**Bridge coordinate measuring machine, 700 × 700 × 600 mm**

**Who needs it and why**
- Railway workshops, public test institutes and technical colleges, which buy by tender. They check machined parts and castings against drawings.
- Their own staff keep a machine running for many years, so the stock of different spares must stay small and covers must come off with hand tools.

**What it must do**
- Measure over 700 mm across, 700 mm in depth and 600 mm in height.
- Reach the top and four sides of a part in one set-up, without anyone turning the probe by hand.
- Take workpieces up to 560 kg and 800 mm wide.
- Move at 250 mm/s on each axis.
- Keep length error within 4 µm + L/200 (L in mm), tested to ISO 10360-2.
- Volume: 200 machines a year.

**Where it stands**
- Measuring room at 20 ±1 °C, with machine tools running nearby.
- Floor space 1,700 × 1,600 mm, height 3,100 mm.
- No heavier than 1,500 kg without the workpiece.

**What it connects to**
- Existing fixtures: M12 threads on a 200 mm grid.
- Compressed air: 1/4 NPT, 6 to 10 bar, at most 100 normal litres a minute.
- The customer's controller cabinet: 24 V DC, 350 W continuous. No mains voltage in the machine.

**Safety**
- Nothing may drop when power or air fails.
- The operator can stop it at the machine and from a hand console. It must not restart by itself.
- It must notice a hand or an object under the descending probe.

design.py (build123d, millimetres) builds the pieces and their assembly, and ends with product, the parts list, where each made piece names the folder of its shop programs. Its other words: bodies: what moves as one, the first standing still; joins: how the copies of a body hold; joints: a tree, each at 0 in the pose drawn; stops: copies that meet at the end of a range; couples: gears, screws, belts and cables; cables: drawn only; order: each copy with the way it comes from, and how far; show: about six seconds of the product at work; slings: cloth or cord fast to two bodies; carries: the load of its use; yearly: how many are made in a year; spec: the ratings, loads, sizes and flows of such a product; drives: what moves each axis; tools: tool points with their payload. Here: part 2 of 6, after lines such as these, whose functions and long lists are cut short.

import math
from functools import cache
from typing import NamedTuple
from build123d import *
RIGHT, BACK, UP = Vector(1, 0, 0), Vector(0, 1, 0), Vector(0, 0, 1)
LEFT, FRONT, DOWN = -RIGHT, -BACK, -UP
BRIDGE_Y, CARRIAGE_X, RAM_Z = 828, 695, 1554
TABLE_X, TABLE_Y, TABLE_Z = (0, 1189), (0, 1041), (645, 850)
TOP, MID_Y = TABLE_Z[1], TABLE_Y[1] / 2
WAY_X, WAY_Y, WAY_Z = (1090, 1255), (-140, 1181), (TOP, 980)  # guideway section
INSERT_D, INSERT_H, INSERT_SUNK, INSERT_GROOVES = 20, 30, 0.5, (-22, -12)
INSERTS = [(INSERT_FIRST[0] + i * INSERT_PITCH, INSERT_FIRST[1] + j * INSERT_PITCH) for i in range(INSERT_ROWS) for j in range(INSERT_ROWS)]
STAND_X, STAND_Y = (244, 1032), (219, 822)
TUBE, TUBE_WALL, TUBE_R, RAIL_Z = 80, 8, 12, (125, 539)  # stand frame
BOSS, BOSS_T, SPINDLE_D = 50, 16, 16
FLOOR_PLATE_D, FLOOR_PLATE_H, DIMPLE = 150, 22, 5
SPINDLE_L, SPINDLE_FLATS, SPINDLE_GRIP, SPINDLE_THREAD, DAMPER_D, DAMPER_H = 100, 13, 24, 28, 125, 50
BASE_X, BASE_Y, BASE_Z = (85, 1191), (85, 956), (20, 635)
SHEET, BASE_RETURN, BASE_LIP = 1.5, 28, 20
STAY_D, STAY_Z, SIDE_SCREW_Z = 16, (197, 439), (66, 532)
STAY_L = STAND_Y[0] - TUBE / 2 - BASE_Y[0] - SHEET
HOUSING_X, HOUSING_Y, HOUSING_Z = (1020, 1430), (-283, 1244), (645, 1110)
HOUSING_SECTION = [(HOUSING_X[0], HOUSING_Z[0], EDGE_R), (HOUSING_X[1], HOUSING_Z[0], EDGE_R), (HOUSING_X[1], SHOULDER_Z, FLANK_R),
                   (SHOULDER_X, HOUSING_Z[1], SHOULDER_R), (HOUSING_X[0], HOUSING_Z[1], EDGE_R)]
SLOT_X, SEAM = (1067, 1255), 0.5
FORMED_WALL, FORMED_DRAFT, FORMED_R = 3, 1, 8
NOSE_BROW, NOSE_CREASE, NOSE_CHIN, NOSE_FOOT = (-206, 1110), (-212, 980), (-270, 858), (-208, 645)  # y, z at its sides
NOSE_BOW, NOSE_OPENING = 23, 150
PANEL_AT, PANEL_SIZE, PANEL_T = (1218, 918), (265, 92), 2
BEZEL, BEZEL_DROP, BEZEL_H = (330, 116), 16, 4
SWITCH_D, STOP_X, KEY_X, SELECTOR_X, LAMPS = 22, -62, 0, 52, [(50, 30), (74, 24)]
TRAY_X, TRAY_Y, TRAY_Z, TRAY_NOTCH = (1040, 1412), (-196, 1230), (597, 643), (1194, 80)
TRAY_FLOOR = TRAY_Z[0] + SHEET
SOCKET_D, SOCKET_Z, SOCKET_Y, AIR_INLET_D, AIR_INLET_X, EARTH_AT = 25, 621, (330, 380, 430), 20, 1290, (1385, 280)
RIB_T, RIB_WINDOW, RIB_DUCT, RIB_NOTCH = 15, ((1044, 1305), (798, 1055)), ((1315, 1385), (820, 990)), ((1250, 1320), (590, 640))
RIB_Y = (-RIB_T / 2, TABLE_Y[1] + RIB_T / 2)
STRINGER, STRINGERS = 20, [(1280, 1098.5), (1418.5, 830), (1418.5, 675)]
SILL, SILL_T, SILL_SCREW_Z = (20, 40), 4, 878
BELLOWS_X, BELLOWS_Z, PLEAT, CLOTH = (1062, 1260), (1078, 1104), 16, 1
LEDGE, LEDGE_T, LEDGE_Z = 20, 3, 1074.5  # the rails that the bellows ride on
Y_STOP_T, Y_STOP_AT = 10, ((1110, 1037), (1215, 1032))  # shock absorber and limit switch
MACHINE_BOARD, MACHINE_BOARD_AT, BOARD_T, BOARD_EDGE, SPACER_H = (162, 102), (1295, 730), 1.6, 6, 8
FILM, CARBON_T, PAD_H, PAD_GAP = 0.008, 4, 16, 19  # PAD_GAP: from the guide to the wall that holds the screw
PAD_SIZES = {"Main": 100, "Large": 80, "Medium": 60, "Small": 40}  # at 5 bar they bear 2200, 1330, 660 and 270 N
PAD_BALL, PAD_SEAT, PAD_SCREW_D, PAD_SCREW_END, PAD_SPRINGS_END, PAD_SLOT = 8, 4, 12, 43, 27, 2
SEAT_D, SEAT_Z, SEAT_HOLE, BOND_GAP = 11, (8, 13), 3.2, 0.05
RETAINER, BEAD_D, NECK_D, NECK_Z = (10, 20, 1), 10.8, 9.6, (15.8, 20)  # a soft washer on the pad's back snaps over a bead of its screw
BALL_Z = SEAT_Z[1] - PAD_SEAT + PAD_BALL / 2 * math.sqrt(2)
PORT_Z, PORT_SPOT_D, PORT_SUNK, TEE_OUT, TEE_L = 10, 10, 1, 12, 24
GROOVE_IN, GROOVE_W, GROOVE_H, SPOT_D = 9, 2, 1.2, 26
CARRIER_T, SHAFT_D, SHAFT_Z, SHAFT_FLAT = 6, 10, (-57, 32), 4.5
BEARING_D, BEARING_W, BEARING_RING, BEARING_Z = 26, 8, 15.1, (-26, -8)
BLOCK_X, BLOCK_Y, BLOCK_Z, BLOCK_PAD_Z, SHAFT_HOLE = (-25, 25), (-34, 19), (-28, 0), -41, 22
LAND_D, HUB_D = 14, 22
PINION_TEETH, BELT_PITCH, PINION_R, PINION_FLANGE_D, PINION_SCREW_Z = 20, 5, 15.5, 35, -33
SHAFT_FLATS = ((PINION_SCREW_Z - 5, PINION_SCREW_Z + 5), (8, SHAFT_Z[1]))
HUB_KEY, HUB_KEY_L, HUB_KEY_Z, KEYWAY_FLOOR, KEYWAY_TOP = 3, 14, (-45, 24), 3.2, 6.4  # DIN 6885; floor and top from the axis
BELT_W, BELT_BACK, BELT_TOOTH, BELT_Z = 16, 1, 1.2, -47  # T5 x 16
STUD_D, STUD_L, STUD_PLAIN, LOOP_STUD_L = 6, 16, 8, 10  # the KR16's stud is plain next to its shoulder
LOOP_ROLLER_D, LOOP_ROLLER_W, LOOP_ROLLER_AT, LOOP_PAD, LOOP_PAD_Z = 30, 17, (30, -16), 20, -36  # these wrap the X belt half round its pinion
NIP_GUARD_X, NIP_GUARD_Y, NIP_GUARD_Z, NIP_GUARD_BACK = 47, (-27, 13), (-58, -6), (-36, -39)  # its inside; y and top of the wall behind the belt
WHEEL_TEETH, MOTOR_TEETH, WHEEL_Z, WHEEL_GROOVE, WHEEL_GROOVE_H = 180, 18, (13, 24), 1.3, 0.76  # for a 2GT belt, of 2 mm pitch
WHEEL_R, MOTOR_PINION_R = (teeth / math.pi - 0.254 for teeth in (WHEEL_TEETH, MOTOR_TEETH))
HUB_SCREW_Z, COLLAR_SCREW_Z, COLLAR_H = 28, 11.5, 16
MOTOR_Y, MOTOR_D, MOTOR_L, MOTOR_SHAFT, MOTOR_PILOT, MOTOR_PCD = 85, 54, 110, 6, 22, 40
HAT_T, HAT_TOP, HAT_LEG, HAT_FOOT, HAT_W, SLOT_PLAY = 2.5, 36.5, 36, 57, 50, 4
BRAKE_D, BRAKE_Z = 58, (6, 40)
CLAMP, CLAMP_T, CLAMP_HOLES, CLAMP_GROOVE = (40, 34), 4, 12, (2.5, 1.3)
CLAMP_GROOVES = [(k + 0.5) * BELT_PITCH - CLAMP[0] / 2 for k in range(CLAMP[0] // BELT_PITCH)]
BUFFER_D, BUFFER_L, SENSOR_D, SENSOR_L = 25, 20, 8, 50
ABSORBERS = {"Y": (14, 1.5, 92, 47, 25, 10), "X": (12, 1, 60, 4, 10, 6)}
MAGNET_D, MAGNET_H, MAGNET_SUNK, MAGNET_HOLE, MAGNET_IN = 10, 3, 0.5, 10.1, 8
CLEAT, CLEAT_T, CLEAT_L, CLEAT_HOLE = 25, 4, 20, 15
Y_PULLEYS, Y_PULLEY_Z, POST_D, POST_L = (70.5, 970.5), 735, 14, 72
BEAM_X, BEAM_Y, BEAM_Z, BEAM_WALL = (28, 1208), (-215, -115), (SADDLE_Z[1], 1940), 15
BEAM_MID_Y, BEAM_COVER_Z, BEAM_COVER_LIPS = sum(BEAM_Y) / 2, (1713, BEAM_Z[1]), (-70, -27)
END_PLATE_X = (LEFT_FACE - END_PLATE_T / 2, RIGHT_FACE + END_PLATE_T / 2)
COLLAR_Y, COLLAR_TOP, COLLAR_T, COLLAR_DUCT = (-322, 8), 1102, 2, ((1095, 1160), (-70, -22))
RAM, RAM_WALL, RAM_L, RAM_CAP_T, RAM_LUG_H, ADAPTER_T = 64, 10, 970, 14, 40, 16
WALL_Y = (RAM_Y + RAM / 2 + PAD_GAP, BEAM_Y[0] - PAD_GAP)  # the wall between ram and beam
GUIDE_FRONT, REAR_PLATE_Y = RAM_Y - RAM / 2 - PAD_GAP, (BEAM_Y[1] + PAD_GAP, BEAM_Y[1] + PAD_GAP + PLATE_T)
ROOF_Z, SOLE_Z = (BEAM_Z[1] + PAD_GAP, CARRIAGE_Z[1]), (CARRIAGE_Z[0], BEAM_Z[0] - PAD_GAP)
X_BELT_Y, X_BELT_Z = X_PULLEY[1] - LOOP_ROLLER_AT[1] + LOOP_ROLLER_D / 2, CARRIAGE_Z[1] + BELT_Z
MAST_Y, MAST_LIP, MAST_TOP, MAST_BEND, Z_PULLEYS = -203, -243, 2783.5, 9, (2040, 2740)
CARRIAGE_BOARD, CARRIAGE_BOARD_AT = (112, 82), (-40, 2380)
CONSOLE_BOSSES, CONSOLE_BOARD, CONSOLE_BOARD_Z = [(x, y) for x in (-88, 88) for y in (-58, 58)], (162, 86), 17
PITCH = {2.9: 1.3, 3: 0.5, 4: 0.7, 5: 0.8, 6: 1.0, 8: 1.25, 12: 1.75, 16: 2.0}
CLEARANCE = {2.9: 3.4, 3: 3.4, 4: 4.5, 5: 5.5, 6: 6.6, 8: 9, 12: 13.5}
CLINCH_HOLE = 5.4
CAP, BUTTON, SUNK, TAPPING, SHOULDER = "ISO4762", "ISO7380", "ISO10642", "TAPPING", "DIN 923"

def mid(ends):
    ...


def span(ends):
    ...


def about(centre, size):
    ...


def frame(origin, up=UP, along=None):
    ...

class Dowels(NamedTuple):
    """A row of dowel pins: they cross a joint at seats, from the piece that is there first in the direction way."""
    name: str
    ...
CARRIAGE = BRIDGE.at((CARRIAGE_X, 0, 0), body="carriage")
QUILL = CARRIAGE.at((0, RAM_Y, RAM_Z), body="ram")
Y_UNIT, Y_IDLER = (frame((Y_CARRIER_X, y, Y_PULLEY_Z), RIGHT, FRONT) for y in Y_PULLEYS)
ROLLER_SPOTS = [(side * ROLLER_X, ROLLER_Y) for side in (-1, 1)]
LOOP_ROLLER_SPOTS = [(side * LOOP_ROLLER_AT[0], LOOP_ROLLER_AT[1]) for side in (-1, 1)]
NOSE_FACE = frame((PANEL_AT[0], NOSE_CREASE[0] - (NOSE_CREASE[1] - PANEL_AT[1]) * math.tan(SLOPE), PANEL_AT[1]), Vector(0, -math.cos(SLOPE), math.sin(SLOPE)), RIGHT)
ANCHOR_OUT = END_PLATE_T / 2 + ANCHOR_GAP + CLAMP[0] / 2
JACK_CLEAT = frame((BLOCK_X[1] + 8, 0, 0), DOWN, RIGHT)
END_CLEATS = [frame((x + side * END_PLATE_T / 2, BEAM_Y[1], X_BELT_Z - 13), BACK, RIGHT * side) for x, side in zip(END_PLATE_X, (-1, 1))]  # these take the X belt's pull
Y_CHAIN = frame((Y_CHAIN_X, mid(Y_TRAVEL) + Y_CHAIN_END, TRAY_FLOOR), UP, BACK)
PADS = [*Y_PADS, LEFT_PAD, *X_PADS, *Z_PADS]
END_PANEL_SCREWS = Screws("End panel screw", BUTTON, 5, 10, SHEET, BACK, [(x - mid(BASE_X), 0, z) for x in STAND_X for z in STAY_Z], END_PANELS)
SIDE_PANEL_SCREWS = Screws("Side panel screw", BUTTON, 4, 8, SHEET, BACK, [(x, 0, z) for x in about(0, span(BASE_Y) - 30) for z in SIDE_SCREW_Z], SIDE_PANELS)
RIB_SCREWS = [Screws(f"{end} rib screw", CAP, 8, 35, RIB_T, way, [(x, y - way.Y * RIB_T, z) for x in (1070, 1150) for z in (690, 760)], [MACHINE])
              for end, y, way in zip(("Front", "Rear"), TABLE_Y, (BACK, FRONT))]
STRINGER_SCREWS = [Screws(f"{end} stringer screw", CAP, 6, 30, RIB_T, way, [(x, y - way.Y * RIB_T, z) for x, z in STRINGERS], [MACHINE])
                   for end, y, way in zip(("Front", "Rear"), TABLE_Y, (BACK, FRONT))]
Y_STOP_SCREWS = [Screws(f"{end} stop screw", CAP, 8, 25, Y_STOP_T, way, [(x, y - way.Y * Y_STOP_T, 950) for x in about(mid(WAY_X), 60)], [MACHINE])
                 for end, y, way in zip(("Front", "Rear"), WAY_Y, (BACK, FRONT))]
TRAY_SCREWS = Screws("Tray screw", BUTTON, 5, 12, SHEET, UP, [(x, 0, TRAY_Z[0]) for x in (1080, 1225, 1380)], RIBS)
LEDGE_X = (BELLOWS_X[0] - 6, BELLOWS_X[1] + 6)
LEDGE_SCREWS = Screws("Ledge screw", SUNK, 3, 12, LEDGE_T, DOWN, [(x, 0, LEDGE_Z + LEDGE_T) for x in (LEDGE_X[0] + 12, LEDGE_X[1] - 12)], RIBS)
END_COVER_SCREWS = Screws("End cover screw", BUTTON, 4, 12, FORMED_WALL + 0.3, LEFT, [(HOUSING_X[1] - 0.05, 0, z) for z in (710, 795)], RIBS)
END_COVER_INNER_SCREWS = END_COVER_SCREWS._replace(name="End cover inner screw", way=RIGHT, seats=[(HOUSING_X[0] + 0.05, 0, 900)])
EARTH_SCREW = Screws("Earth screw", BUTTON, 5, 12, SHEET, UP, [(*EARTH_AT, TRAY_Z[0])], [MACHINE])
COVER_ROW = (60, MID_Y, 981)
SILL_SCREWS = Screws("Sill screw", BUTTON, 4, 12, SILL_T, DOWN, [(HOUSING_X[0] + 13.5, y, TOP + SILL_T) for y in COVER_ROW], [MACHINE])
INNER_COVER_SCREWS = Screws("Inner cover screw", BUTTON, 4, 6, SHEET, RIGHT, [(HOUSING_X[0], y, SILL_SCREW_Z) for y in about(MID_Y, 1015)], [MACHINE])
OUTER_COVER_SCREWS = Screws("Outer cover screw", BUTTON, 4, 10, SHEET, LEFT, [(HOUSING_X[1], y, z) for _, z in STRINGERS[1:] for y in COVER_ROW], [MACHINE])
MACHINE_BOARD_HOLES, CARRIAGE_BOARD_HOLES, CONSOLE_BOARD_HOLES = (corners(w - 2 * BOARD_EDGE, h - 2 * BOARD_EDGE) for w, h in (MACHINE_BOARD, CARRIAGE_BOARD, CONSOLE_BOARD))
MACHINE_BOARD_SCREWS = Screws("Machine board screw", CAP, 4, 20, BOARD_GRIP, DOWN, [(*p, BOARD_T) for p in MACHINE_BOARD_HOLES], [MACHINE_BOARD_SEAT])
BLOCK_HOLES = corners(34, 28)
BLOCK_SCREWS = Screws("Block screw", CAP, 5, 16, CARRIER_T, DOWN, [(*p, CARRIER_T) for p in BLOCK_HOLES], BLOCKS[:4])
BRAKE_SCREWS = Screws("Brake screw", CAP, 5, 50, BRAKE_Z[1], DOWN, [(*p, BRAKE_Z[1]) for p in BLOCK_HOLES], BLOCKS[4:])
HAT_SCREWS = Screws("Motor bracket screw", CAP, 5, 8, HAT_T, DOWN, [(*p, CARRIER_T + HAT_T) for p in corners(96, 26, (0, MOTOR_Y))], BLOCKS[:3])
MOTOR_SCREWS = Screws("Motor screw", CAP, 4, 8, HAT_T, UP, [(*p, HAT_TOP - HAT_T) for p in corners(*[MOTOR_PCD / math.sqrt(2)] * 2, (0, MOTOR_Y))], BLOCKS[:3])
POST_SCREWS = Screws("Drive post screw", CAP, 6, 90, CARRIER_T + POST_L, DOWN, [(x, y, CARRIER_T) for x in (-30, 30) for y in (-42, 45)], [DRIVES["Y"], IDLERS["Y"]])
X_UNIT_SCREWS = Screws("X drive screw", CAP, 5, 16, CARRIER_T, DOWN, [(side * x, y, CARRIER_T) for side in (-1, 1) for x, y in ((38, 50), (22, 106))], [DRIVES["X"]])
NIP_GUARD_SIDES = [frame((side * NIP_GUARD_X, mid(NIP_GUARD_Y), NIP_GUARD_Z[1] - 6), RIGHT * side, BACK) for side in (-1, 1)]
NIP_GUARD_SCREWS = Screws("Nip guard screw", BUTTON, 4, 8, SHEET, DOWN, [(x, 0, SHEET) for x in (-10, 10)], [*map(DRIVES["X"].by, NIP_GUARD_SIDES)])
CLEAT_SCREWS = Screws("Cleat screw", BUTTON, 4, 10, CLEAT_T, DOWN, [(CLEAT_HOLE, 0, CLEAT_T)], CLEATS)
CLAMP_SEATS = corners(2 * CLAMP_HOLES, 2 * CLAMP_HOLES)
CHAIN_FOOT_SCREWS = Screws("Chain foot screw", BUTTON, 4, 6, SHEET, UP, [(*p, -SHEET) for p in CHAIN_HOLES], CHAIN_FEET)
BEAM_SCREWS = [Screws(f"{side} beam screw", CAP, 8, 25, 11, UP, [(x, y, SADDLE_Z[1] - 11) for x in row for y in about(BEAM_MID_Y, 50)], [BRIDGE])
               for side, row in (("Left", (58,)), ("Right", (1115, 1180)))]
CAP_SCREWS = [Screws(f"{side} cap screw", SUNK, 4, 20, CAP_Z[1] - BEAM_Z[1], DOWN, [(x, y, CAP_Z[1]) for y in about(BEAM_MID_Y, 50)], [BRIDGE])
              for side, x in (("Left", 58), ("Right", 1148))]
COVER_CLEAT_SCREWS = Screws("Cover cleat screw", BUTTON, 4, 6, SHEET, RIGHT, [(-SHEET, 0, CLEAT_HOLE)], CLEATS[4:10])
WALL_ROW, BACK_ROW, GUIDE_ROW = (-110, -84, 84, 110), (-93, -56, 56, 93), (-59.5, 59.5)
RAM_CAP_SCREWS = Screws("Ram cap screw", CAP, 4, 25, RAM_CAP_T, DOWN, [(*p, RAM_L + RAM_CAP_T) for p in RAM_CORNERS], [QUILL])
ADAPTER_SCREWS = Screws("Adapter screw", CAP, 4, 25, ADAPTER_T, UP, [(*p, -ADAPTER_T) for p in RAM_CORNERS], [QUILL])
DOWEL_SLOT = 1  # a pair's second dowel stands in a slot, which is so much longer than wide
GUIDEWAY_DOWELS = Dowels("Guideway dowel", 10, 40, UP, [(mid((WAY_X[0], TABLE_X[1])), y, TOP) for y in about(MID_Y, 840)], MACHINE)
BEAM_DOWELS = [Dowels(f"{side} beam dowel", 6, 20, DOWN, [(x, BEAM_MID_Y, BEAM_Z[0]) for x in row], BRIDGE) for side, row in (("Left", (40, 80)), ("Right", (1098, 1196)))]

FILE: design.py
WALL_DOWELS = Dowels("Carriage wall dowel", 5, 16, BACK, [(x, WALL_Y[1], mid(z)) for x in (-97, 97) for z in (SOLE_Z, ROOF_Z)], CARRIAGE)
BACK_DOWELS = Dowels("Carriage back dowel", 5, 16, FRONT, [(x, REAR_PLATE_Y[0], mid(z)) for x, z in ((20, SOLE_Z), (-20, ROOF_Z))], CARRIAGE)
GUIDE_DOWELS = Dowels("Guide plate dowel", 5, 16, FRONT, [(x, GUIDE_FRONT, z) for x, z in zip(GUIDE_ROW, (1778, 1954))], CARRIAGE)
ADAPTER_DOWELS = Dowels("Adapter dowel", 3, 12, DOWN, [(x, 0, 0) for x in about(0, RAM - RAM_WALL)], QUILL)
HEAD_DOWELS = Dowels("Head dowel", 3, 12, UP, [(0, y, -ADAPTER_T) for y in (-20, 20)], QUILL)


# ================================================================ features
def at_x(x):
    return Plane.YZ.offset(x)


def at_y(y):
    return Plane.XZ.offset(-y)


def at_z(z):
    return Plane.XY.offset(z)


def outline(plane, points):
    """A sketch through corners (u, v) or (u, v, radius)."""
    with BuildSketch(plane) as sketch:
        Polygon(*[p[:2] for p in points], align=None)
        for u, v, *radius in points:
            if radius and radius[0] > 0:
                fillet(sketch.vertices().sort_by_distance((u, v, 0))[0], radius[0])
    return sketch.sketch


def oblong(plane, u, v, radius=0):
    return outline(plane, [(u[0], v[0], radius), (u[1], v[0], radius), (u[1], v[1], radius), (u[0], v[1], radius)])


def revolved(points):
    """The half section (radius, z) of a round piece."""
    return outline(Plane.XZ, points)


def left_of(points, by, closed=True):
    """The same corners moved to the left of their path, with concentric radii."""
    moved = []
    for k, p in enumerate(points):
        here = Vector(*p[:2])
        into = (here - Vector(*points[k - 1][:2])).normalized() if closed or k else None
        onward = (Vector(*points[(k + 1) % len(points)][:2]) - here).normalized() if closed or k + 1 < len(points) else into
        into = onward if into is None else into
        q = here + UP.cross(into + onward) * (by / (1 + into.dot(onward)))
        moved.append((q.X, q.Y, p[2] - math.copysign(1, into.cross(onward).Z) * by if len(p) > 2 else 0))
    return moved


def folded(plane, path, thickness):
    """The section of a bent sheet that lies to the left of path; a corner without a radius is bent at one thickness."""
    turn = lambda a, b, c: (b[0] - a[0]) * (c[1] - b[1]) - (b[1] - a[1]) * (c[0] - b[0])
    bends = [b if len(b) > 2 else (*b, thickness * (2 if turn(a, b, c) > 0 else 1)) for a, b, c in zip(path, path[1:], path[2:])]
    path = [path[0][:2], *bends, path[-1][:2]]
    return outline(plane, path + left_of(path, thickness, False)[::-1])


def angle_section(plane, u, v, thickness):
    """An angle with its corner at the origin and legs of signed lengths u and v."""
    tu, tv = math.copysign(thickness, u), math.copysign(thickness, v)
    return outline(plane, [(0, 0), (u, 0), (u, tv), (tu, tv), (tu, v), (0, v)])


def block(x, y, z, mode=Mode.ADD):
    with Locations((mid(x), mid(y), mid(z))):
        Box(abs(span(x)), abs(span(y)), abs(span(z)), mode=mode)


def rod(d, starts, way, length, mode=Mode.ADD):
    with Locations(*[frame(p, way) for p in starts]):
        Cylinder(d / 2, length, align=(Align.CENTER, Align.CENTER, Align.MIN), mode=mode)


def disc(d, z, at=(0, 0), mode=Mode.ADD):
    rod(d, [(*at, z[0])], UP, span(z), mode)


def bore(d, starts, way, depth):
    rod(d, starts, way, depth, Mode.SUBTRACT)


def hexagon(across, z, mode=Mode.ADD):
    with BuildSketch(at_z(z[0])) as sketch:
        RegularPolygon(across / 2, 6, major_radius=False)
    extrude(sketch.sketch, span(z), mode=mode)


def ahead(screws, by, place=Location()):
    """The points that lie so far past the screws' heads, and the screws' direction."""
    origin = place.position
    return [(place * Pos(Vector(p) + screws.way * by)).position for p in screws.seats], (place * Pos(screws.way)).position - origin


def clear(screws, *places, d=None, sunk=0, past=0):
    """Clearance holes for a row of screws, with their countersinks or counterbores."""
    for place in places or [Location()]:
        bore(d or CLEARANCE[screws.d], *ahead(screws, -0.5, place), screws.grip + past + 0.5)
        if sunk:
            bore({2.9: 7, 5: 9, 6: 10.5, 8: 14}[screws.d], *ahead(screws, -sunk, place), sunk)
        if screws.kind == SUNK:
            seats, way = ahead(screws, 0, place)
            with Locations(*[frame(p, way) for p in seats]):
                Cone(1.12 * screws.d, 0, 1.12 * screws.d, align=(Align.CENTER, Align.CENTER, Align.MIN), mode=Mode.SUBTRACT)


def tapped(d, starts, way, depth):
    """A blind thread, with its drilled run-out."""
    bore(d, starts, way, depth)
    bore(round(d - PITCH[d] + 0.01, 1), starts, way, depth + math.ceil(2 * PITCH[d]))


def thread_depth(screws):
    return math.ceil(screws.length - screws.grip + 2 * PITCH[screws.d])


def tap(screws, *places, through=0):
    """The threads that a row of screws goes into: blind, or through a wall of that thickness."""
    for place in places or [Location()]:
        if through:
            bore(screws.d, *ahead(screws, screws.grip - 0.3, place), through + 0.3)
        else:
            tapped(screws.d, *ahead(screws, screws.grip - 0.3, place), thread_depth(screws) + 0.3)


def reamed(dowels, far=False, only=lambda p: True):
    """Blind holes for a row of dowels, with their drilled run-out, on the near or the far side of the joint."""
    starts, way = [p for p in dowels.seats if only(Vector(p))], dowels.way * (1 if far else -1)
    bore(dowels.d, starts, way, dowels.length / 2 + 1)
    bore(dowels.d - 0.2, starts, way, dowels.length / 2 + 2)


def hole_and_slot(dowels, only=lambda p: True):
    """Takes two dowels on the far side of the joint: a reamed hole sets the place, and a slot that points at it sets the angle."""
    first, second = [Vector(p) for p in dowels.seats if only(Vector(p))]
    reamed(dowels, far=True, only=lambda p: p == first)
    with BuildSketch(Plane(second, x_dir=second - first, z_dir=dowels.way)) as slot:
        SlotCenterToCenter(DOWEL_SLOT, dowels.d)
    extrude(slot.sketch, dowels.length / 2 + 1, dir=dowels.way, mode=Mode.SUBTRACT)


def clinch_holes(screws, *places):
    for place in places or [Location()]:
        bore(CLINCH_HOLE, *ahead(screws, screws.grip, place), SHEET)


def slots(points, width, turn, z):
    with BuildSketch(at_z(z)) as sketch:
        with Locations(*[p[:2] for p in points]):
            SlotCenterToCenter(SLOT_PLAY, width, rotation=turn)
    return sketch.sketch


def pad_threads(host):
    for pad in PADS:
        if pad.host == host:
            bore(PAD_SCREW_D, [Vector(pad.at) + pad.normal * PAD_H], pad.normal, PAD_GAP - PAD_H + pad.wall)


def magnet_pockets(places):
    with Locations(*[place * Rot(180, 0, 0) for place in places]):
        Cylinder(MAGNET_HOLE / 2, MAGNET_H + MAGNET_SUNK, align=(Align.CENTER, Align.CENTER, Align.MIN), mode=Mode.SUBTRACT)


def spot_faces(host, depth):
    for pad in PADS:
        if pad.host == host:
            bore(SPOT_D, [Vector(pad.at) + pad.normal * (PAD_GAP + pad.wall)], pad.normal, depth)


# ================================================================ stand
def square_tube(plane):
    with BuildSketch(plane) as sketch:
        RectangleRounded(TUBE, TUBE, TUBE_R)
        RectangleRounded(TUBE - 2 * TUBE_WALL, TUBE - 2 * TUBE_WALL, TUBE_R - TUBE_WALL, mode=Mode.SUBTRACT)
    return sketch.sketch


@cache
def make_side_rail():
    with BuildPart() as rail:
        extrude(square_tube(Plane.XZ), (span(STAND_Y) + TUBE) / 2, both=True)
        bore(SPINDLE_D + 2, [(0, y - MID_Y, -TUBE / 2) for y in STAND_Y], UP, TUBE)
    return rail.part


@cache
def make_cross_rail():
    with BuildPart() as rail:
        extrude(square_tube(Plane.YZ), (span(STAND_X) - TUBE) / 2, both=True)
        bore(8, [(0, 0, -TUBE / 2)], UP, TUBE_WALL)  # vent
    return rail.part


@cache
def make_stand_post():
    with BuildPart() as post:
        extrude(square_tube(Plane.XY), (span(RAIL_Z) - TUBE) / 2, both=True)
    return post.part


@cache
def make_stand_boss():
    with BuildPart() as boss:
        extrude(oblong(Plane.XY, about(0, BOSS), about(0, BOSS), 4), BOSS_T, dir=UP)
        bore(SPINDLE_D, [(0, 0, 0)], UP, BOSS_T)
    return boss.part


@cache
def make_damper_seat():
    with BuildPart() as seat:
        disc(DAMPER_D, (0, BOSS_T))
        bore(SPINDLE_D, [(0, 0, 0)], UP, BOSS_T)
    return seat.part


@cache
def make_panel_stay():
    with BuildPart() as stay:
        disc(STAY_D, (-STAY_L, 0))
        tapped(END_PANEL_SCREWS.d, [(0, 0, 0)], DOWN, thread_depth(END_PANEL_SCREWS))
    return stay.part


@cache
def make_floor_plate():
    r, h = FLOOR_PLATE_D / 2, FLOOR_PLATE_H
    with BuildPart() as plate:
        revolve(revolved([(0, 0), (r, 0), (r - 0.5, 11, 3), (25, h), (DIMPLE * math.tan(math.radians(59)), h), (0, h - DIMPLE)]), Axis.Z)
    return plate.part


@cache
def make_levelling_spindle():
    r, cone = SPINDLE_D / 2, math.tan(math.radians(31))
    with BuildPart() as spindle:
        revolve(revolved([(0, 2 * cone), (2, 2 * cone), (6.5, 6.5 * cone), (6.5, 6), (r, 7.5), (r, SPINDLE_L - 1.5), (r - 1.5, SPINDLE_L), (0, SPINDLE_L)]), Axis.Z)
        for side in (-1, 1):
            block((side * SPINDLE_FLATS / 2, side * r), (-r, r), (0, SPINDLE_GRIP), Mode.SUBTRACT)
    return spindle.part


@cache
def make_end_panel():
    half, relief = span(BASE_X) / 2 - SHEET, 2 * SHEET + 1
    with BuildPart() as panel:
        extrude(folded(at_z(BASE_Z[0] + relief), [(-half, BASE_RETURN), (-half, 0), (half, 0), (half, BASE_RETURN)], SHEET), span(BASE_Z) - 2 * relief, dir=UP)
        extrude(folded(Plane.YZ, [(BASE_LIP, BASE_Z[1]), (0, BASE_Z[1]), (0, BASE_Z[0]), (BASE_LIP, BASE_Z[0])], SHEET), half - relief, both=True)
        clear(END_PANEL_SCREWS, d=7)
        for side in (-1, 1):
            bore(CLINCH_HOLE, [(side * half, 15, z) for z in SIDE_SCREW_Z], LEFT * side, SHEET)
    return panel.part


@cache
def make_side_panel():
    with BuildPart() as panel:
        block(about(0, span(BASE_Y)), (0, SHEET), (BASE_Z[0] + 2 * SHEET + 1, BASE_Z[1] - 2 * SHEET - 1))
        extrude(folded(Plane.YZ, [(BASE_LIP, BASE_Z[1]), (0, BASE_Z[1]), (0, BASE_Z[0]), (BASE_LIP, BASE_Z[0])], SHEET), span(BASE_Y) / 2 - BASE_RETURN - 3, both=True)
        clear(SIDE_PANEL_SCREWS, d=5.5)
    return panel.part


# ================================================================ granite and ceramic guides, bought lapped, with bonded inserts
@cache
def make_table():
    with BuildPart() as table:
        block(TABLE_X, TABLE_Y, TABLE_Z)
        chamfer(table.edges(), 2)
        bore(INSERT_D + 0.2, [(*p, TOP) for p in INSERTS], DOWN, INSERT_H + INSERT_SUNK)
        for screws in (*RIB_SCREWS, SILL_SCREWS):
            tap(screws)
        tap(POST_SCREWS, Y_UNIT, Y_IDLER)
        reamed(GUIDEWAY_DOWELS)
    return table.part


@cache
def make_guideway():
    with BuildPart() as way:
        block(WAY_X, WAY_Y, WAY_Z)
        chamfer(way.edges(), 1)
        hole_and_slot(GUIDEWAY_DOWELS)
        for screws in Y_STOP_SCREWS:
            tap(screws)
    return way.part


@cache
def make_table_insert():
    r = INSERT_D / 2
    grooves = [p for z in INSERT_GROOVES for p in ((r, z), (r - 1, z), (r - 1, z + 3), (r, z + 3))]
    with BuildPart() as insert:
        revolve(revolved([(6, -INSERT_H), (r - 0.5, -INSERT_H), (r, 0.5 - INSERT_H), *grooves, (r, -0.5), (r - 0.5, 0), (6, 0)]), Axis.Z)  # M12
    return insert.part


@cache
def make_beam():
    with BuildPart() as beam:
        block(BEAM_X, BEAM_Y, BEAM_Z)
        chamfer(beam.edges(), 1.5)
        hollow = oblong(at_x(BEAM_X[0]), about(BEAM_MID_Y, span(BEAM_Y) - 2 * BEAM_WALL), about(mid(BEAM_Z), span(BEAM_Z) - 2 * BEAM_WALL), 5)
        extrude(hollow, span(BEAM_X), dir=RIGHT, mode=Mode.SUBTRACT)
        for screws in BEAM_SCREWS + CAP_SCREWS:
            tap(screws, through=BEAM_WALL)
        tap(CLEAT_SCREWS, *END_CLEATS)
        for dowels in BEAM_DOWELS:
            reamed(dowels)
    return beam.part


@cache
def make_ram():
    with BuildPart() as ram:
        block(about(0, RAM), about(0, RAM), (0, RAM_L))
        chamfer(ram.edges(), 1)
        extrude(oblong(Plane.XY, about(0, RAM - 2 * RAM_WALL), about(0, RAM - 2 * RAM_WALL), 4), RAM_L, dir=UP, mode=Mode.SUBTRACT)
        tap(RAM_CAP_SCREWS)
        tap(ADAPTER_SCREWS)
        reamed(ADAPTER_DOWELS)
    return ram.part


# ================================================================ drive housing
@cache
def make_rib():
    face, front = at_y(-RIB_T / 2), Pos(0, -RIB_Y[0], 0)
    with BuildPart() as rib:
        extrude(outline(face, left_of(HOUSING_SECTION, FORMED_WALL + 0.35)), RIB_T, dir=BACK)
        block((TRAY_X[0] + 6, TRAY_X[1] - 6), about(0, RIB_T), (TRAY_FLOOR, HOUSING_Z[0] + 10))
        for u, v in (RIB_WINDOW, RIB_DUCT, (RIB_NOTCH[0], (RIB_NOTCH[1][0] - 10, RIB_NOTCH[1][1]))):
            extrude(oblong(face, u, v, 10), RIB_T, dir=BACK, mode=Mode.SUBTRACT)
        block((LEDGE_X[0] - 1, LEDGE_X[1] + 1), about(0, RIB_T), (LEDGE_Z, HOUSING_Z[1]), Mode.SUBTRACT)
        clear(RIB_SCREWS[0], front)
        clear(STRINGER_SCREWS[0], front)
        bore(MACHINE_BOARD_SCREWS.d, [(MACHINE_BOARD_AT[0] + x, -RIB_T / 2, MACHINE_BOARD_AT[1] + z) for x, z in MACHINE_BOARD_HOLES], BACK, RIB_T)
        for screws in (TRAY_SCREWS, LEDGE_SCREWS, END_COVER_SCREWS, END_COVER_INNER_SCREWS):
            tap(screws)
    return rib.part


@cache
def make_stringer():
    with BuildPart() as stringer:
        block(about(0, STRINGER), TABLE_Y, about(0, STRINGER))
        for y, way in zip(TABLE_Y, (BACK, FRONT)):
            tapped(STRINGER_SCREWS[0].d, [(0, y, 0)], way, thread_depth(STRINGER_SCREWS[0]))
        tapped(OUTER_COVER_SCREWS.d, [(STRINGER / 2, y, 0) for y in COVER_ROW], LEFT, thread_depth(OUTER_COVER_SCREWS))
    return stringer.part


@cache
def make_sill():
    with BuildPart() as sill:
        extrude(angle_section(Plane((HOUSING_X[0] + SHEET, 2, TOP), RIGHT, FRONT), *SILL, SILL_T), span(TABLE_Y) - 4, dir=BACK)
        clear(SILL_SCREWS, d=5.5)
        tap(INNER_COVER_SCREWS, through=SILL_T)
    return sill.part


@cache
def make_bellows_ledge():
    half = span(WAY_Y) / 2 - 1
    seats = LEDGE_SCREWS._replace(seats=[(12, y - MID_Y, LEDGE_T) for y in RIB_Y])
    with BuildPart() as ledge:
        extrude(angle_section(Plane.XZ, LEDGE, LEDGE, LEDGE_T), half, both=True)
        clear(seats)
    return ledge.part


@cache
def make_tray():
    (x0, x1), (y0, y1), (z0, z1), relief = TRAY_X, TRAY_Y, TRAY_Z, 2 * SHEET + 1
    with BuildPart() as tray:
        extrude(folded(at_y(y0 + relief), [(x0, z1), (x0, z0), (x1, z0), (x1, z1)], SHEET), y1 - y0 - 2 * relief, dir=BACK)
        extrude(folded(at_x(x0 + relief), [(y0, z1), (y0, z0), (y1, z0), (y1, z1)], SHEET), x1 - x0 - 2 * relief, dir=RIGHT)
        notch = oblong(at_z(z0), (x0 - 20, TRAY_NOTCH[0]), (TRAY_NOTCH[1], TABLE_Y[1] - TRAY_NOTCH[1]), 5)
        extrude(notch, z1 - z0, dir=UP, mode=Mode.SUBTRACT)
        clear(TRAY_SCREWS, *[Pos(0, y, 0) for y in RIB_Y], d=6.6)
        clear(CHAIN_FOOT_SCREWS, Y_CHAIN)
        bore(SOCKET_D + 0.4, [(x1, y, SOCKET_Z) for y in SOCKET_Y], LEFT, SHEET)
        clear(EARTH_SCREW)
        bore(AIR_INLET_D + 0.4, [(AIR_INLET_X, y1, SOCKET_Z)], FRONT, SHEET)
    return tray.part


@cache
def make_inner_cover():
    with BuildPart() as cover:
        extrude(folded(at_y(SEAM), [(SLOT_X[0], HOUSING_Z[1]), HOUSING_SECTION[4], (HOUSING_X[0], TOP + 1)], SHEET), span(TABLE_Y) - 2 * SEAM, dir=BACK)
        clear(INNER_COVER_SCREWS)
    return cover.part


@cache
def make_outer_cover():
    with BuildPart() as cover:
        extrude(folded(at_y(SEAM), [(TRAY_X[1] - 2, HOUSING_Z[0]), *HOUSING_SECTION[1:4], (SLOT_X[1], HOUSING_Z[1])], SHEET), span(TABLE_Y) - 2 * SEAM, dir=BACK)
        clear(OUTER_COVER_SCREWS, d=5.5)
    return cover.part


def drafted_sections(rim, out, depth, inset, past):
    """The housing's section just past the rim of a formed end, and depth further out."""
    return [outline(at_y(rim + out * d), left_of(HOUSING_SECTION, inset + d * math.tan(math.radians(FORMED_DRAFT)))) for d in (-past, depth)]


@cache
def nose_form(inset=0, past=0):
    """The nose as a solid, inset by a wall and run past its rim."""
    side = [(past, HOUSING_Z[1] + 50), (2 * NOSE_BROW[0] - NOSE_CREASE[0], 2 * NOSE_BROW[1] - NOSE_CREASE[1]), NOSE_CREASE,
            (3 * NOSE_CHIN[0] - 2 * NOSE_CREASE[0], 3 * NOSE_CHIN[1] - 2 * NOSE_CREASE[1]), (past, HOUSING_Z[0] - 50)]
    side[0], side[-1] = (past + 20, side[1][1]), (past + 20, side[3][1])
    lean = Vector(0, NOSE_CHIN[0] - NOSE_FOOT[0], NOSE_CHIN[1] - NOSE_FOOT[1]).normalized()
    radius = (span(HOUSING_X) ** 2 / 4 + NOSE_BOW ** 2) / (2 * NOSE_BOW)
    with BuildPart() as form:
        loft(drafted_sections(-SEAM, -1, 300, inset, past), ruled=True)
        extrude(outline(at_x(HOUSING_X[0] - 1), left_of(side, inset)), span(HOUSING_X) + 2, dir=RIGHT, mode=Mode.INTERSECT)
        with Locations(frame(Vector(mid(HOUSING_X), *NOSE_FOOT) + RIGHT.cross(lean) * (NOSE_BOW - radius), lean, RIGHT)):
            Cylinder(radius - inset, 1600, mode=Mode.INTERSECT)
        blunt = [e for f in form.faces() if f.normal_at().Y < -0.5 for e in f.edges()]
        fillet(set(blunt), FORMED_R - inset)
        lift = math.tan(math.radians(45 / 2)) * inset
        with BuildSketch(Plane(NOSE_FACE).offset(-inset - 1)):
            with BuildLine():
                x, y = BEZEL[0] / 2 - lift, BEZEL[1] / 2 - lift
                Polyline((x, 6 - y), (x - 8, y - 3), (-x, y - 3), (-x, 6 - y))
                ThreePointArc((-x, 6 - y), (0, 6 - y - BEZEL_DROP), (x, 6 - y))
            make_face()
        extrude(amount=BEZEL_H + 1, dir=Plane(NOSE_FACE).z_dir, taper=45)
    return form.part


@cache
def tail_form(inset=0, past=0):
    with BuildPart() as form:
        loft(drafted_sections(TABLE_Y[1] + SEAM, 1, HOUSING_Y[1] - TABLE_Y[1] - SEAM - inset, inset, past), ruled=True)
        fillet(form.faces().sort_by(Axis.Y)[-1].edges(), FORMED_R - inset)
    return form.part


def end_openings(rim, out, place):
    """The round end of the slot, the opening over the tray and the screw holes of a formed end."""
    disc(span(SLOT_X), (HOUSING_Z[1] - 10, HOUSING_Z[1]), (mid(SLOT_X), rim), Mode.SUBTRACT)
    opening = oblong(at_z(HOUSING_Z[0] - 1), (TRAY_X[0] + 4, TRAY_X[1] - 4), sorted((rim - 20 * out, rim + NOSE_OPENING * out)), 12)
    extrude(opening, 10, dir=UP, mode=Mode.SUBTRACT)
    for screws in (END_COVER_SCREWS, END_COVER_INNER_SCREWS):
        clear(screws, place, past=0.5)


def control_holes(z):
    bore(SWITCH_D + 0.3, [(x, 0, z) for x in (STOP_X, KEY_X, SELECTOR_X)], DOWN, 12)
    bore(8.2, [(*p, z) for p in LAMPS], DOWN, 12)


@cache
def make_nose():
    with BuildPart() as nose:
        add(nose_form())
        add(nose_form(FORMED_WALL, 1), mode=Mode.SUBTRACT)
        end_openings(TABLE_Y[0], -1, Pos(0, RIB_Y[0], 0))
        with Locations(NOSE_FACE):
            control_holes(BEZEL_H + 1)
    return nose.part


@cache
def make_tail():
    with BuildPart() as tail:
        add(tail_form())
        add(tail_form(FORMED_WALL, 1), mode=Mode.SUBTRACT)
        end_openings(TABLE_Y[1], 1, Pos(0, RIB_Y[1], 0))
    return tail.part


@cache
def make_switch_panel():
    with BuildPart() as panel:
        extrude(oblong(Plane.XY, about(0, PANEL_SIZE[0]), about(0, PANEL_SIZE[1]), 8), PANEL_T, dir=DOWN)
        control_holes(0)
    return panel.part


@cache
def make_y_stop():
    (x0, x1), (w0, w1) = WAY_X, BELLOWS_X
    shape = [(x0, 900, 8), (x1, 900, 8), (x1, 1045), (w1, BELLOWS_Z[0] - 3), (w1, BELLOWS_Z[1]), (w0, BELLOWS_Z[1]), (w0, BELLOWS_Z[0] - 3), (x0, 1045)]
    with BuildPart() as stop:
        extrude(outline(Plane.XZ, shape), Y_STOP_T / 2, both=True)
        clear(Y_STOP_SCREWS[0], Pos(0, Y_STOP_T / 2 - WAY_Y[0], 0))
        for d, (x, z) in zip((ABSORBERS["Y"][0], SENSOR_D), Y_STOP_AT):
            bore(d, [(x, -Y_STOP_T / 2, z)], BACK, Y_STOP_T)
    return stop.part


def bellows(length):
    """Pleated cloth between two end frames, along y from 0."""
    pleats, height = round(length / PLEAT) * 2, span(BELLOWS_Z)
    ridge = [(2 + k * (length - 4) / pleats, (height - 3) * (1 - k % 2) + 3) for k in range(pleats + 1)]
    under = [(y, z - 3 * CLOTH) for y, z in ridge[::-1]]
    with BuildPart() as fold:
        section = outline(Plane.YZ, [(0, 0), (0, height), *ridge, (length, height), (length, 0), (length - 2, 0), *under, (2, 0)])
        extrude(section, span(BELLOWS_X) / 2, both=True)
    return fold.part


@cache
def make_front_bellows():
    return bellows(BRIDGE_Y + COLLAR_Y[0] - WAY_Y[0])


@cache
def make_rear_bellows():
    return bellows(WAY_Y[1] - BRIDGE_Y - COLLAR_Y[1])

def board(size, holes, d):
    with BuildPart() as bare:
        block(about(0, size[0]), about(0, size[1]), (0, BOARD_T))
        bore(d, [(*p, 0) for p in holes], UP, BOARD_T)
    return bare.part


@cache
def make_machine_board():
    return board(MACHINE_BOARD, MACHINE_BOARD_HOLES, 4.3)


@cache
def make_carriage_board():
    return board(CARRIAGE_BOARD, CARRIAGE_BOARD_HOLES, 4.3)


@cache
def make_console_board():
    return board(CONSOLE_BOARD, CONSOLE_BOARD_HOLES, 3.2)


# ================================================================ air pads
def pad_body(d):
    """Air enters at a spot face on the rim, drops through a feed hole and spreads in grooves behind the porous face."""
    r, ring = d / 2, d / 2 - GROOVE_IN
    with BuildPart() as pad:
        revolve(revolved([(0, CARBON_T), (r, CARBON_T), (r, PAD_H - 0.5), (r - 0.5, PAD_H), (0, PAD_H)]), Axis.Z)
        bore(SEAT_D, [(0, 0, PAD_H)], DOWN, PAD_H - SEAT_Z[0])
        with BuildSketch(at_z(CARBON_T)):
            Circle(ring + GROOVE_W / 2)
            Circle(ring - GROOVE_W / 2, mode=Mode.SUBTRACT)
            Rectangle(2 * ring, GROOVE_W)
            Rectangle(GROOVE_W, 2 * ring)
        extrude(amount=GROOVE_H, mode=Mode.SUBTRACT)
        bore(PORT_SPOT_D, [(r, 0, PORT_Z)], LEFT, PORT_SUNK)
        bore(5, [(r, 0, PORT_Z)], LEFT, PORT_SUNK + 6)
        bore(4.2, [(r, 0, PORT_Z)], LEFT, GROOVE_IN + 2)
        bore(1.5, [(ring, 0, CARBON_T)], UP, PORT_Z - CARBON_T)
    return pad.part


@cache
def make_main_pad():
    return pad_body(PAD_SIZES["Main"])


@cache
def make_large_pad():
    return pad_body(PAD_SIZES["Large"])


@cache
def make_medium_pad():
    return pad_body(PAD_SIZES["Medium"])


@cache
def make_small_pad():
    return pad_body(PAD_SIZES["Small"])


@cache
def make_carbon_face(size):
    with BuildPart() as face:
        disc(PAD_SIZES[size], (0, CARBON_T))
    return face.part


@cache
def make_ball_seat():
    r, (low, top) = (SEAT_D - BOND_GAP) / 2, SEAT_Z
    with BuildPart() as seat:
        revolve(revolved([(0, low), (r - 0.3, low), (r, low + 0.3), (r, top), (PAD_SEAT, top), (0, top - PAD_SEAT)]), Axis.Z)
        bore(SEAT_HOLE, [(0, 0, top)], DOWN, span(SEAT_Z))  # lets the wheel run out of the cone
    return seat.part


def driver_slot():
    block(about(0, PAD_SCREW_D), about(0, PAD_SLOT), (PAD_SCREW_END - PAD_SLOT, PAD_SCREW_END), Mode.SUBTRACT)


def pad_screw_outside():
    """From the bead over the neck and the M12 x 1 thread to the slotted end."""
    r, bead, neck, (z0, z1) = PAD_SCREW_D / 2, BEAD_D / 2, NECK_D / 2, NECK_Z
    return [(bead, z0 - 0.3), (bead, z0), (neck, z0), (neck, z1), (bead, z1), (r, z1 + r - bead), (r, PAD_SCREW_END - 0.8), (r - 0.8, PAD_SCREW_END), (0, PAD_SCREW_END)]


@cache
def make_ball_screw():
    ball = PAD_BALL / 2
    with BuildPart() as screw:
        with BuildSketch(Plane.XZ):
            with BuildLine():
                RadiusArc((0, BALL_Z - ball), (ball, BALL_Z), -ball)
                Polyline((ball, BALL_Z), (NECK_D / 2, BALL_Z), *pad_screw_outside(), (0, BALL_Z - ball))
            make_face()
        revolve(axis=Axis.Z)
        driver_slot()
    return screw.part


@cache
def make_spring_screw():
    inner, mouth = PAD_BALL / 2 + 0.05, SEAT_Z[1] + 1
    with BuildPart() as screw:
        revolve(revolved([(0, PAD_SPRINGS_END), (inner, PAD_SPRINGS_END), (inner, mouth), (NECK_D / 2, mouth), *pad_screw_outside()]), Axis.Z)
        driver_slot()
    return screw.part


@cache
def make_disc_springs(cones):
    inner, outer = 2.1, PAD_BALL / 2
    start = BALL_Z + math.sqrt(outer ** 2 - inner ** 2)
    step = (PAD_SPRINGS_END - start) / cones
    rim = [(outer - 0.5 * (1 - k % 2), start + k * step) for k in range(cones + 1)]
    with BuildPart() as stack:
        revolve(revolved([(inner, start), *rim, (inner, PAD_SPRINGS_END)]), Axis.Z)
    return stack.part


@cache
def make_ball():
    with BuildPart() as ball:
        Sphere(PAD_BALL / 2)
    return ball.part


@cache
def make_air_fitting(outlet=True):
    """A push-in tee, or without its outlet an elbow; the hose comes from -y."""
    length = TEE_L / 2 + (TEE_L / 2 if outlet else 4.5)
    with BuildPart() as tee:
        disc(5, (-4, 0))
        hexagon(8, (0, 4))
        disc(7, (4, TEE_OUT))
        rod(9, [(0, -TEE_L / 2, TEE_OUT)], BACK, length)
        bore(4, [(0, -TEE_L / 2, TEE_OUT)], BACK, length - 2 * (not outlet))
        bore(2, [(0, 0, -4)], UP, TEE_OUT + 4)
    return tee.part


@cache
def make_blanking_plug():
    with BuildPart() as plug:
        disc(6, (-14, 0))
        disc(8, (0, 8))
    return plug.part


# ================================================================ drive unit
def bearing_block(x, y, pads, pad_z, rollers, thread_end):
    """Holds a shaft's bearings; the pads (x, y) reach down to pad_z and carry the belt's rollers."""
    with BuildPart() as housing:
        block(x, y, BLOCK_Z)
        for pad in pads:
            block(*pad, (pad_z, BLOCK_Z[0]))
        bore(BEARING_D, [(0, 0, 0)], DOWN, -BEARING_Z[0])  # H7, for two 6000 bearings
        chamfer(housing.edges().filter_by(GeomType.CIRCLE).sort_by(Axis.Z)[-1], 0.4)
        bore(SHAFT_HOLE, [(0, 0, 0)], DOWN, span(BLOCK_Z))
        tap(BLOCK_SCREWS)
        tapped(STUD_D, [(*p, pad_z) for p in rollers], UP, thread_end)
    return housing.part


@cache
def make_bearing_block():
    """The holes for the cam followers are reamed H7 as far as their studs are plain."""
    return bearing_block(BLOCK_X, BLOCK_Y, [((-17, 17), (BLOCK_Y[0], -18.5))], BLOCK_PAD_Z, ROLLER_SPOTS, STUD_L + 2)


@cache
def make_x_bearing_block():
    pads = [(about(x, LOOP_PAD), about(y, LOOP_PAD)) for x, y in LOOP_ROLLER_SPOTS]
    with BuildPart() as housing:
        add(bearing_block(about(0, 2 * NIP_GUARD_X), (NIP_GUARD_Y[0], BLOCK_Y[1]), pads, LOOP_PAD_Z, LOOP_ROLLER_SPOTS, LOOP_STUD_L + 4))
        tap(NIP_GUARD_SCREWS, *NIP_GUARD_SIDES)
    return housing.part


@cache
def make_nip_guard():
    """Keeps fingers from the X pinion and its rollers, in the open channel behind the beam; the belt passes through its rear corners."""
    x, (y0, y1), (floor, top), (back, lip) = NIP_GUARD_X, NIP_GUARD_Y, NIP_GUARD_Z, NIP_GUARD_BACK
    relief = SHEET + 1
    with BuildPart() as guard:
        extrude(folded(at_y(y0), [(x, top), (x, floor), (-x, floor), (-x, top)], SHEET), y1 - y0, dir=BACK)
        extrude(folded(at_x(relief - x), [(y1, floor), (back, floor), (back, lip)], SHEET), 2 * (x - relief), dir=RIGHT)
        clear(NIP_GUARD_SCREWS, *NIP_GUARD_SIDES)
    return guard.part


@cache
def make_bearing_spacer():
    with BuildPart() as spacer:
        disc(BEARING_D - 0.2, (BEARING_Z[0] + BEARING_W, BEARING_Z[1]))
        bore(SHAFT_HOLE, [(0, 0, 0)], DOWN, span(BLOCK_Z))
    return spacer.part


@cache
def make_shaft_spacer():
    with BuildPart() as spacer:
        disc(LAND_D, (BEARING_Z[0] + BEARING_W, BEARING_Z[1]))
        bore(SHAFT_D + 0.2, [(0, 0, 0)], DOWN, span(BLOCK_Z))
    return spacer.part


@cache
def make_wheel_spacer():
    with BuildPart() as spacer:
        disc(LAND_D, (0, WHEEL_Z[0]))
        bore(SHAFT_D + 0.2, [(0, 0, 0)], UP, WHEEL_Z[0])
    return spacer.part


@cache
def make_bearing_ring(inside, outside):
    with BuildPart() as ring:
        disc(outside, (0, BEARING_W))
        bore(inside, [(0, 0, 0)], UP, BEARING_W)
    return ring.part


def key_outline(z):
    with BuildSketch(Plane((-KEYWAY_FLOOR, 0, z), UP, LEFT)) as sketch:
        SlotOverall(HUB_KEY_L, HUB_KEY)
    return sketch.sketch


def hub_bore(z):
    """A hub's H7 bore with its keyway."""
    disc(SHAFT_D, z, mode=Mode.SUBTRACT)
    block((-KEYWAY_TOP, 0), about(0, HUB_KEY), z, Mode.SUBTRACT)


@cache
def make_hub_key():
    with BuildPart() as key:
        extrude(key_outline(0), HUB_KEY, dir=LEFT)
    return key.part


@cache
def make_drive_shaft():
    """The keys carry the torque; set screws on the flats hold the hubs along the shaft."""
    with BuildPart() as shaft:
        disc(SHAFT_D, SHAFT_Z)
        chamfer(shaft.edges().filter_by(GeomType.CIRCLE), 0.4)
        for z in SHAFT_FLATS:
            block((SHAFT_FLAT, SHAFT_D), about(0, SHAFT_D), z, Mode.SUBTRACT)
        for z in HUB_KEY_Z:
            extrude(key_outline(z), HUB_KEY, dir=LEFT, mode=Mode.SUBTRACT)
    return shaft.part


def toothed(z, tip, teeth, depth, top, bottom):
    """A pulley's section, with a groove on +x that is top wide at the rim and bottom wide at its floor."""
    points = []
    for k in range(teeth):
        for radius, across in ((tip, -top), (tip - depth, -bottom), (tip - depth, bottom), (tip, top)):
            turn = 2 * math.pi * k / teeth + math.asin(across / 2 / radius)
            points.append((radius * math.cos(turn), radius * math.sin(turn)))
    return outline(at_z(z), points)


@cache
def make_pinion():
    teeth = about(BELT_Z, BELT_W + 2)
    with BuildPart() as pinion:
        extrude(toothed(teeth[0], PINION_R, PINION_TEETH, 1.45, 3.2, 1.9), span(teeth), dir=UP)
        disc(PINION_FLANGE_D, (teeth[0] - 1, teeth[0]))
        disc(PINION_FLANGE_D, (teeth[1], teeth[1] + 1))
        disc(HUB_D, (teeth[1], BLOCK_Z[0] - 1))
        disc(LAND_D, (teeth[1], BEARING_Z[0]))
        hub_bore(SHAFT_Z)
        bore(4, [(0, 0, PINION_SCREW_Z)], RIGHT, HUB_D / 2)
    return pinion.part


@cache
def make_reduction_wheel():
    with BuildPart() as wheel:
        extrude(toothed(WHEEL_Z[0], WHEEL_R, WHEEL_TEETH, WHEEL_GROOVE_H, WHEEL_GROOVE, 0.7), span(WHEEL_Z), dir=UP)
        disc(HUB_D, (WHEEL_Z[1], SHAFT_Z[1]))
        hub_bore(SHAFT_Z)
        bore(4, [(0, 0, HUB_SCREW_Z)], RIGHT, HUB_D / 2)
    return wheel.part


@cache
def make_idler_collar():
    with BuildPart() as collar:
        disc(LAND_D, (0, CARRIER_T + 1))
        disc(HUB_D - 1, (CARRIER_T + 1, COLLAR_H))
        bore(SHAFT_D, [(0, 0, 0)], UP, COLLAR_H)
        bore(4, [(0, 0, COLLAR_SCREW_Z)], RIGHT, HUB_D / 2)
    return collar.part


@cache
def make_motor_bracket():
    inner, low, high = HAT_LEG - HAT_T, CARRIER_T, HAT_TOP - HAT_T
    path = [(-HAT_FOOT, low), (-inner, low), (-inner, high), (inner, high), (inner, low), (HAT_FOOT, low)]
    with BuildPart() as bracket:
        extrude(folded(at_y(MOTOR_Y), path, HAT_T), HAT_W / 2, both=True)
        bore(MOTOR_PILOT + 0.3, [(0, MOTOR_Y, high)], UP, HAT_T)
        clear(MOTOR_SCREWS)
        extrude(slots(HAT_SCREWS.seats, CLEARANCE[5], 90, low), HAT_T, mode=Mode.SUBTRACT)
    return bracket.part


@cache
def make_motor():
    with BuildPart() as motor:
        disc(MOTOR_D, (HAT_TOP, HAT_TOP + MOTOR_L - 18), (0, MOTOR_Y))
        chamfer(motor.edges().filter_by(GeomType.CIRCLE), 1.5)
        disc(44, (HAT_TOP, HAT_TOP + MOTOR_L), (0, MOTOR_Y))  # encoder
        disc(MOTOR_PILOT, (HAT_TOP - 2, HAT_TOP), (0, MOTOR_Y))
        bore(MOTOR_SHAFT + 0.1, [(0, MOTOR_Y, HAT_TOP - 2)], UP, 82)
        bore(30.5, [(0, MOTOR_Y, HAT_TOP + 14)], UP, 56)
        tap(MOTOR_SCREWS)
    return motor.part


@cache
def make_motor_rotor():
    with BuildPart() as rotor:
        disc(MOTOR_SHAFT, (WHEEL_Z[0], HAT_TOP + 79))
        disc(30, (HAT_TOP + 14.1, HAT_TOP + 69.9))
        block((MOTOR_SHAFT / 2 - 0.5, MOTOR_SHAFT), about(0, MOTOR_SHAFT), (WHEEL_Z[0], SHAFT_Z[1]), Mode.SUBTRACT)
    return rotor.part


@cache
def make_motor_pinion():
    with BuildPart() as pinion:
        extrude(toothed(WHEEL_Z[0], MOTOR_PINION_R, MOTOR_TEETH, WHEEL_GROOVE_H, WHEEL_GROOVE, 0.7), span(WHEEL_Z), dir=UP)
        disc(15, (WHEEL_Z[0] - 1, WHEEL_Z[0]))
        disc(15, (WHEEL_Z[1], SHAFT_Z[1]))
        bore(MOTOR_SHAFT, [(0, 0, 0)], UP, SHAFT_Z[1])
        bore(3, [(0, 0, HUB_SCREW_Z)], RIGHT, 8)
    return pinion.part


def loop(z, big, small, distance):
    """The outline round two pulleys, the first at the origin and the second along +y."""
    s = (big - small) / distance
    c = math.sqrt(1 - s * s)
    with BuildSketch(at_z(z)) as sketch:
        with BuildLine():
            ThreePointArc((-big * c, big * s), (0, -big), (big * c, big * s))
            Line((big * c, big * s), (small * c, distance + small * s))
            ThreePointArc((small * c, distance + small * s), (0, distance + small), (-small * c, distance + small * s))
            Line((-small * c, distance + small * s), (-big * c, big * s))
        make_face()
    return sketch.sketch


def endless_belt(z, width, big, small, distance, back):
    """A closed toothed belt by its back alone"""
    with BuildPart() as belt:
        extrude(loop(z - width / 2, big + back, small + back, distance), width, dir=UP)
        extrude(loop(z - width / 2, big, small, distance), width, dir=UP, mode=Mode.SUBTRACT)
    return belt.part


@cache
def make_motor_belt():
    return endless_belt(mid(WHEEL_Z), 9, WHEEL_R, MOTOR_PINION_R, MOTOR_Y, 0.6)


@cache
def make_y_belt():
    return endless_belt(BELT_Z, BELT_W, PINION_R, PINION_R, span(Y_PULLEYS), BELT_BACK)


@cache
def make_z_belt():
    return endless_belt(BELT_Z, BELT_W, PINION_R, PINION_R, span(Z_PULLEYS), BELT_BACK)


@cache
def make_x_belt():
    """Runs from anchor to anchor, with its back on the carriage's two rollers."""
    x0, x1 = END_PLATE_X[0] - ANCHOR_OUT - CLAMP[0] / 2, END_PLATE_X[1] + ANCHOR_OUT + CLAMP[0] / 2
    land = X_BELT_Y + BELT_BACK
    tooth = ((-1.25, land), (-0.85, land + BELT_TOOTH), (0.85, land + BELT_TOOTH), (1.25, land))
    teeth = [(x0 + (k + 0.5) * BELT_PITCH + dx, y) for k in range(round((x1 - x0) / BELT_PITCH)) for dx, y in tooth]
    with BuildPart() as belt:
        extrude(outline(at_z(X_BELT_Z), [(x1, X_BELT_Y), (x1, land), *teeth[::-1], (x0, land), (x0, X_BELT_Y)]), BELT_W / 2, both=True)
    return belt.part


@cache
def make_x_belt_loop():
    """Between the rollers the X belt leaves its run and wraps the pinion. This loop travels with the carriage,
    so it is drawn apart from the run, by its back alone and with its mouth shut"""
    centre, r = Vector(*LOOP_ROLLER_AT), LOOP_ROLLER_D / 2
    leaves = centre.normalized().rotate(Axis.Z, math.degrees(math.acos((PINION_R + BELT_BACK + r) / centre.length)))
    mouth, mirrored = centre.Y - r + 0.1, lambda p: Vector(-p.X, p.Y)
    with BuildPart() as loop_of_belt:
        with BuildSketch(at_z(BELT_Z)):
            for inset, y, mode in ((0, mouth, Mode.ADD), (BELT_BACK, mouth + 0.5, Mode.SUBTRACT)):
                wrap, bend = PINION_R + BELT_BACK - inset, r + inset
                start, turn = Vector(centre.X - math.sqrt(bend ** 2 - (centre.Y - y) ** 2), y), centre - leaves * bend
                between = centre + ((start + turn) / 2 - centre).normalized() * bend
                with BuildLine():
                    for side in (lambda p: p, mirrored):
                        ThreePointArc(side(start), side(between), side(turn))
                        Line(side(turn), side(leaves * wrap))
                    ThreePointArc(leaves * wrap, (0, wrap), mirrored(leaves * wrap))
                    Line(start, mirrored(start))
                make_face(mode=mode)
        extrude(amount=BELT_W / 2, both=True)
    return loop_of_belt.part


@cache
def make_roller_stud(width, lift, length):
    top = lift + width + 1
    with BuildPart() as stud:
        disc(STUD_D, (-length, 0))
        disc(10, (0, lift))
        disc(8, (lift, top))
        disc(10, (lift + width + 0.1, top))
        hexagon(4, (top - 3.5, top), Mode.SUBTRACT)
    return stud.part


@cache
def make_roller(d, width, lift):
    with BuildPart() as roller:
        disc(d, about(lift + 0.05 + width / 2, width))
        bore(8.06, [(0, 0, 0)], UP, lift + width + 1)
    return roller.part


@cache
def make_brake():
    with BuildPart() as brake:
        disc(BRAKE_D, BRAKE_Z)
        bore(HUB_D + 2, [(0, 0, BRAKE_Z[0])], UP, 27)
        bore(34.4, [(0, 0, 21.9)], UP, 3.2)
        clear(BRAKE_SCREWS)
    return brake.part


@cache
def make_brake_rotor():
    with BuildPart() as rotor:
        disc(20, (COLLAR_H + 1, SHAFT_Z[1]))
        disc(34, (22, 25))
        hub_bore(SHAFT_Z)
    return rotor.part


def drive_holes(*places):
    """What a carrier plate needs to take a bearing block and a motor bracket."""
    clear(BLOCK_SCREWS, *places)
    tap(HAT_SCREWS, *places, through=CARRIER_T)
    with Locations(*places or [Location()]):
        bore(SHAFT_HOLE, [(0, 0, 0)], UP, CARRIER_T)


def idler_slots(place=Location()):
    """The idler's block slides in slots, pushed by a jack screw in a cleat."""
    for points, width in ((BLOCK_HOLES, CLEARANCE[5] + 0.5), ([(0, 0)], 19)):
        extrude(place * slots(points, width, 0, 0), CARRIER_T, mode=Mode.SUBTRACT)
    tap(CLEAT_SCREWS, place * JACK_CLEAT, through=CARRIER_T)


@cache
def make_y_drive_plate():
    with BuildPart() as plate:
        extrude(oblong(Plane.XY, about(0, 2 * HAT_FOOT + 2), (-52, MOTOR_Y + HAT_W / 2), 8), CARRIER_T, dir=UP)
        drive_holes()
        clear(POST_SCREWS)
    return plate.part


@cache
def make_y_idler_plate():
    with BuildPart() as plate:
        extrude(oblong(Plane.XY, (-42, 60), (-52, 55), 8), CARRIER_T, dir=UP)
        idler_slots()
        clear(POST_SCREWS)
    return plate.part


@cache
def make_x_drive_plate():
    with BuildPart() as plate:
        extrude(outline(Plane.XY, [(-30, -34, 6), (30, -34, 6), (58, 34), (58, 114, 6), (-58, 114, 6), (-58, 34)]), CARRIER_T, dir=UP)
        drive_holes()
        clear(X_UNIT_SCREWS)
    return plate.part


@cache
def make_drive_post():
    with BuildPart() as post:
        disc(POST_D, (-POST_L, 0))
        chamfer(post.edges().filter_by(GeomType.CIRCLE), 0.5)
        bore(CLEARANCE[6], [(0, 0, 0)], DOWN, POST_L)
    return post.part


@cache
def make_cleat():
    with BuildPart() as cleat:
        extrude(angle_section(Plane.XZ, CLEAT, CLEAT, CLEAT_T), CLEAT_L / 2, both=True)
        clear(CLEAT_SCREWS)
        tap(COVER_CLEAT_SCREWS, through=CLEAT_T)
    return cleat.part


@cache
def make_belt_clamp():
    """Its grooves take eight of the belt's teeth."""
    with BuildPart() as clamp:
        extrude(oblong(Plane.XY, about(0, CLAMP[0]), about(0, CLAMP[1]), 2), CLAMP_T, dir=UP)
        bore(CLEARANCE[4], [(*p, 0) for p in CLAMP_SEATS], UP, CLAMP_T)
        with Locations(*[(x, 0, CLAMP_GROOVE[1] / 2) for x in CLAMP_GROOVES]):
            Box(CLAMP_GROOVE[0], CLAMP[1], CLAMP_GROOVE[1], mode=Mode.SUBTRACT)
    return clamp.part
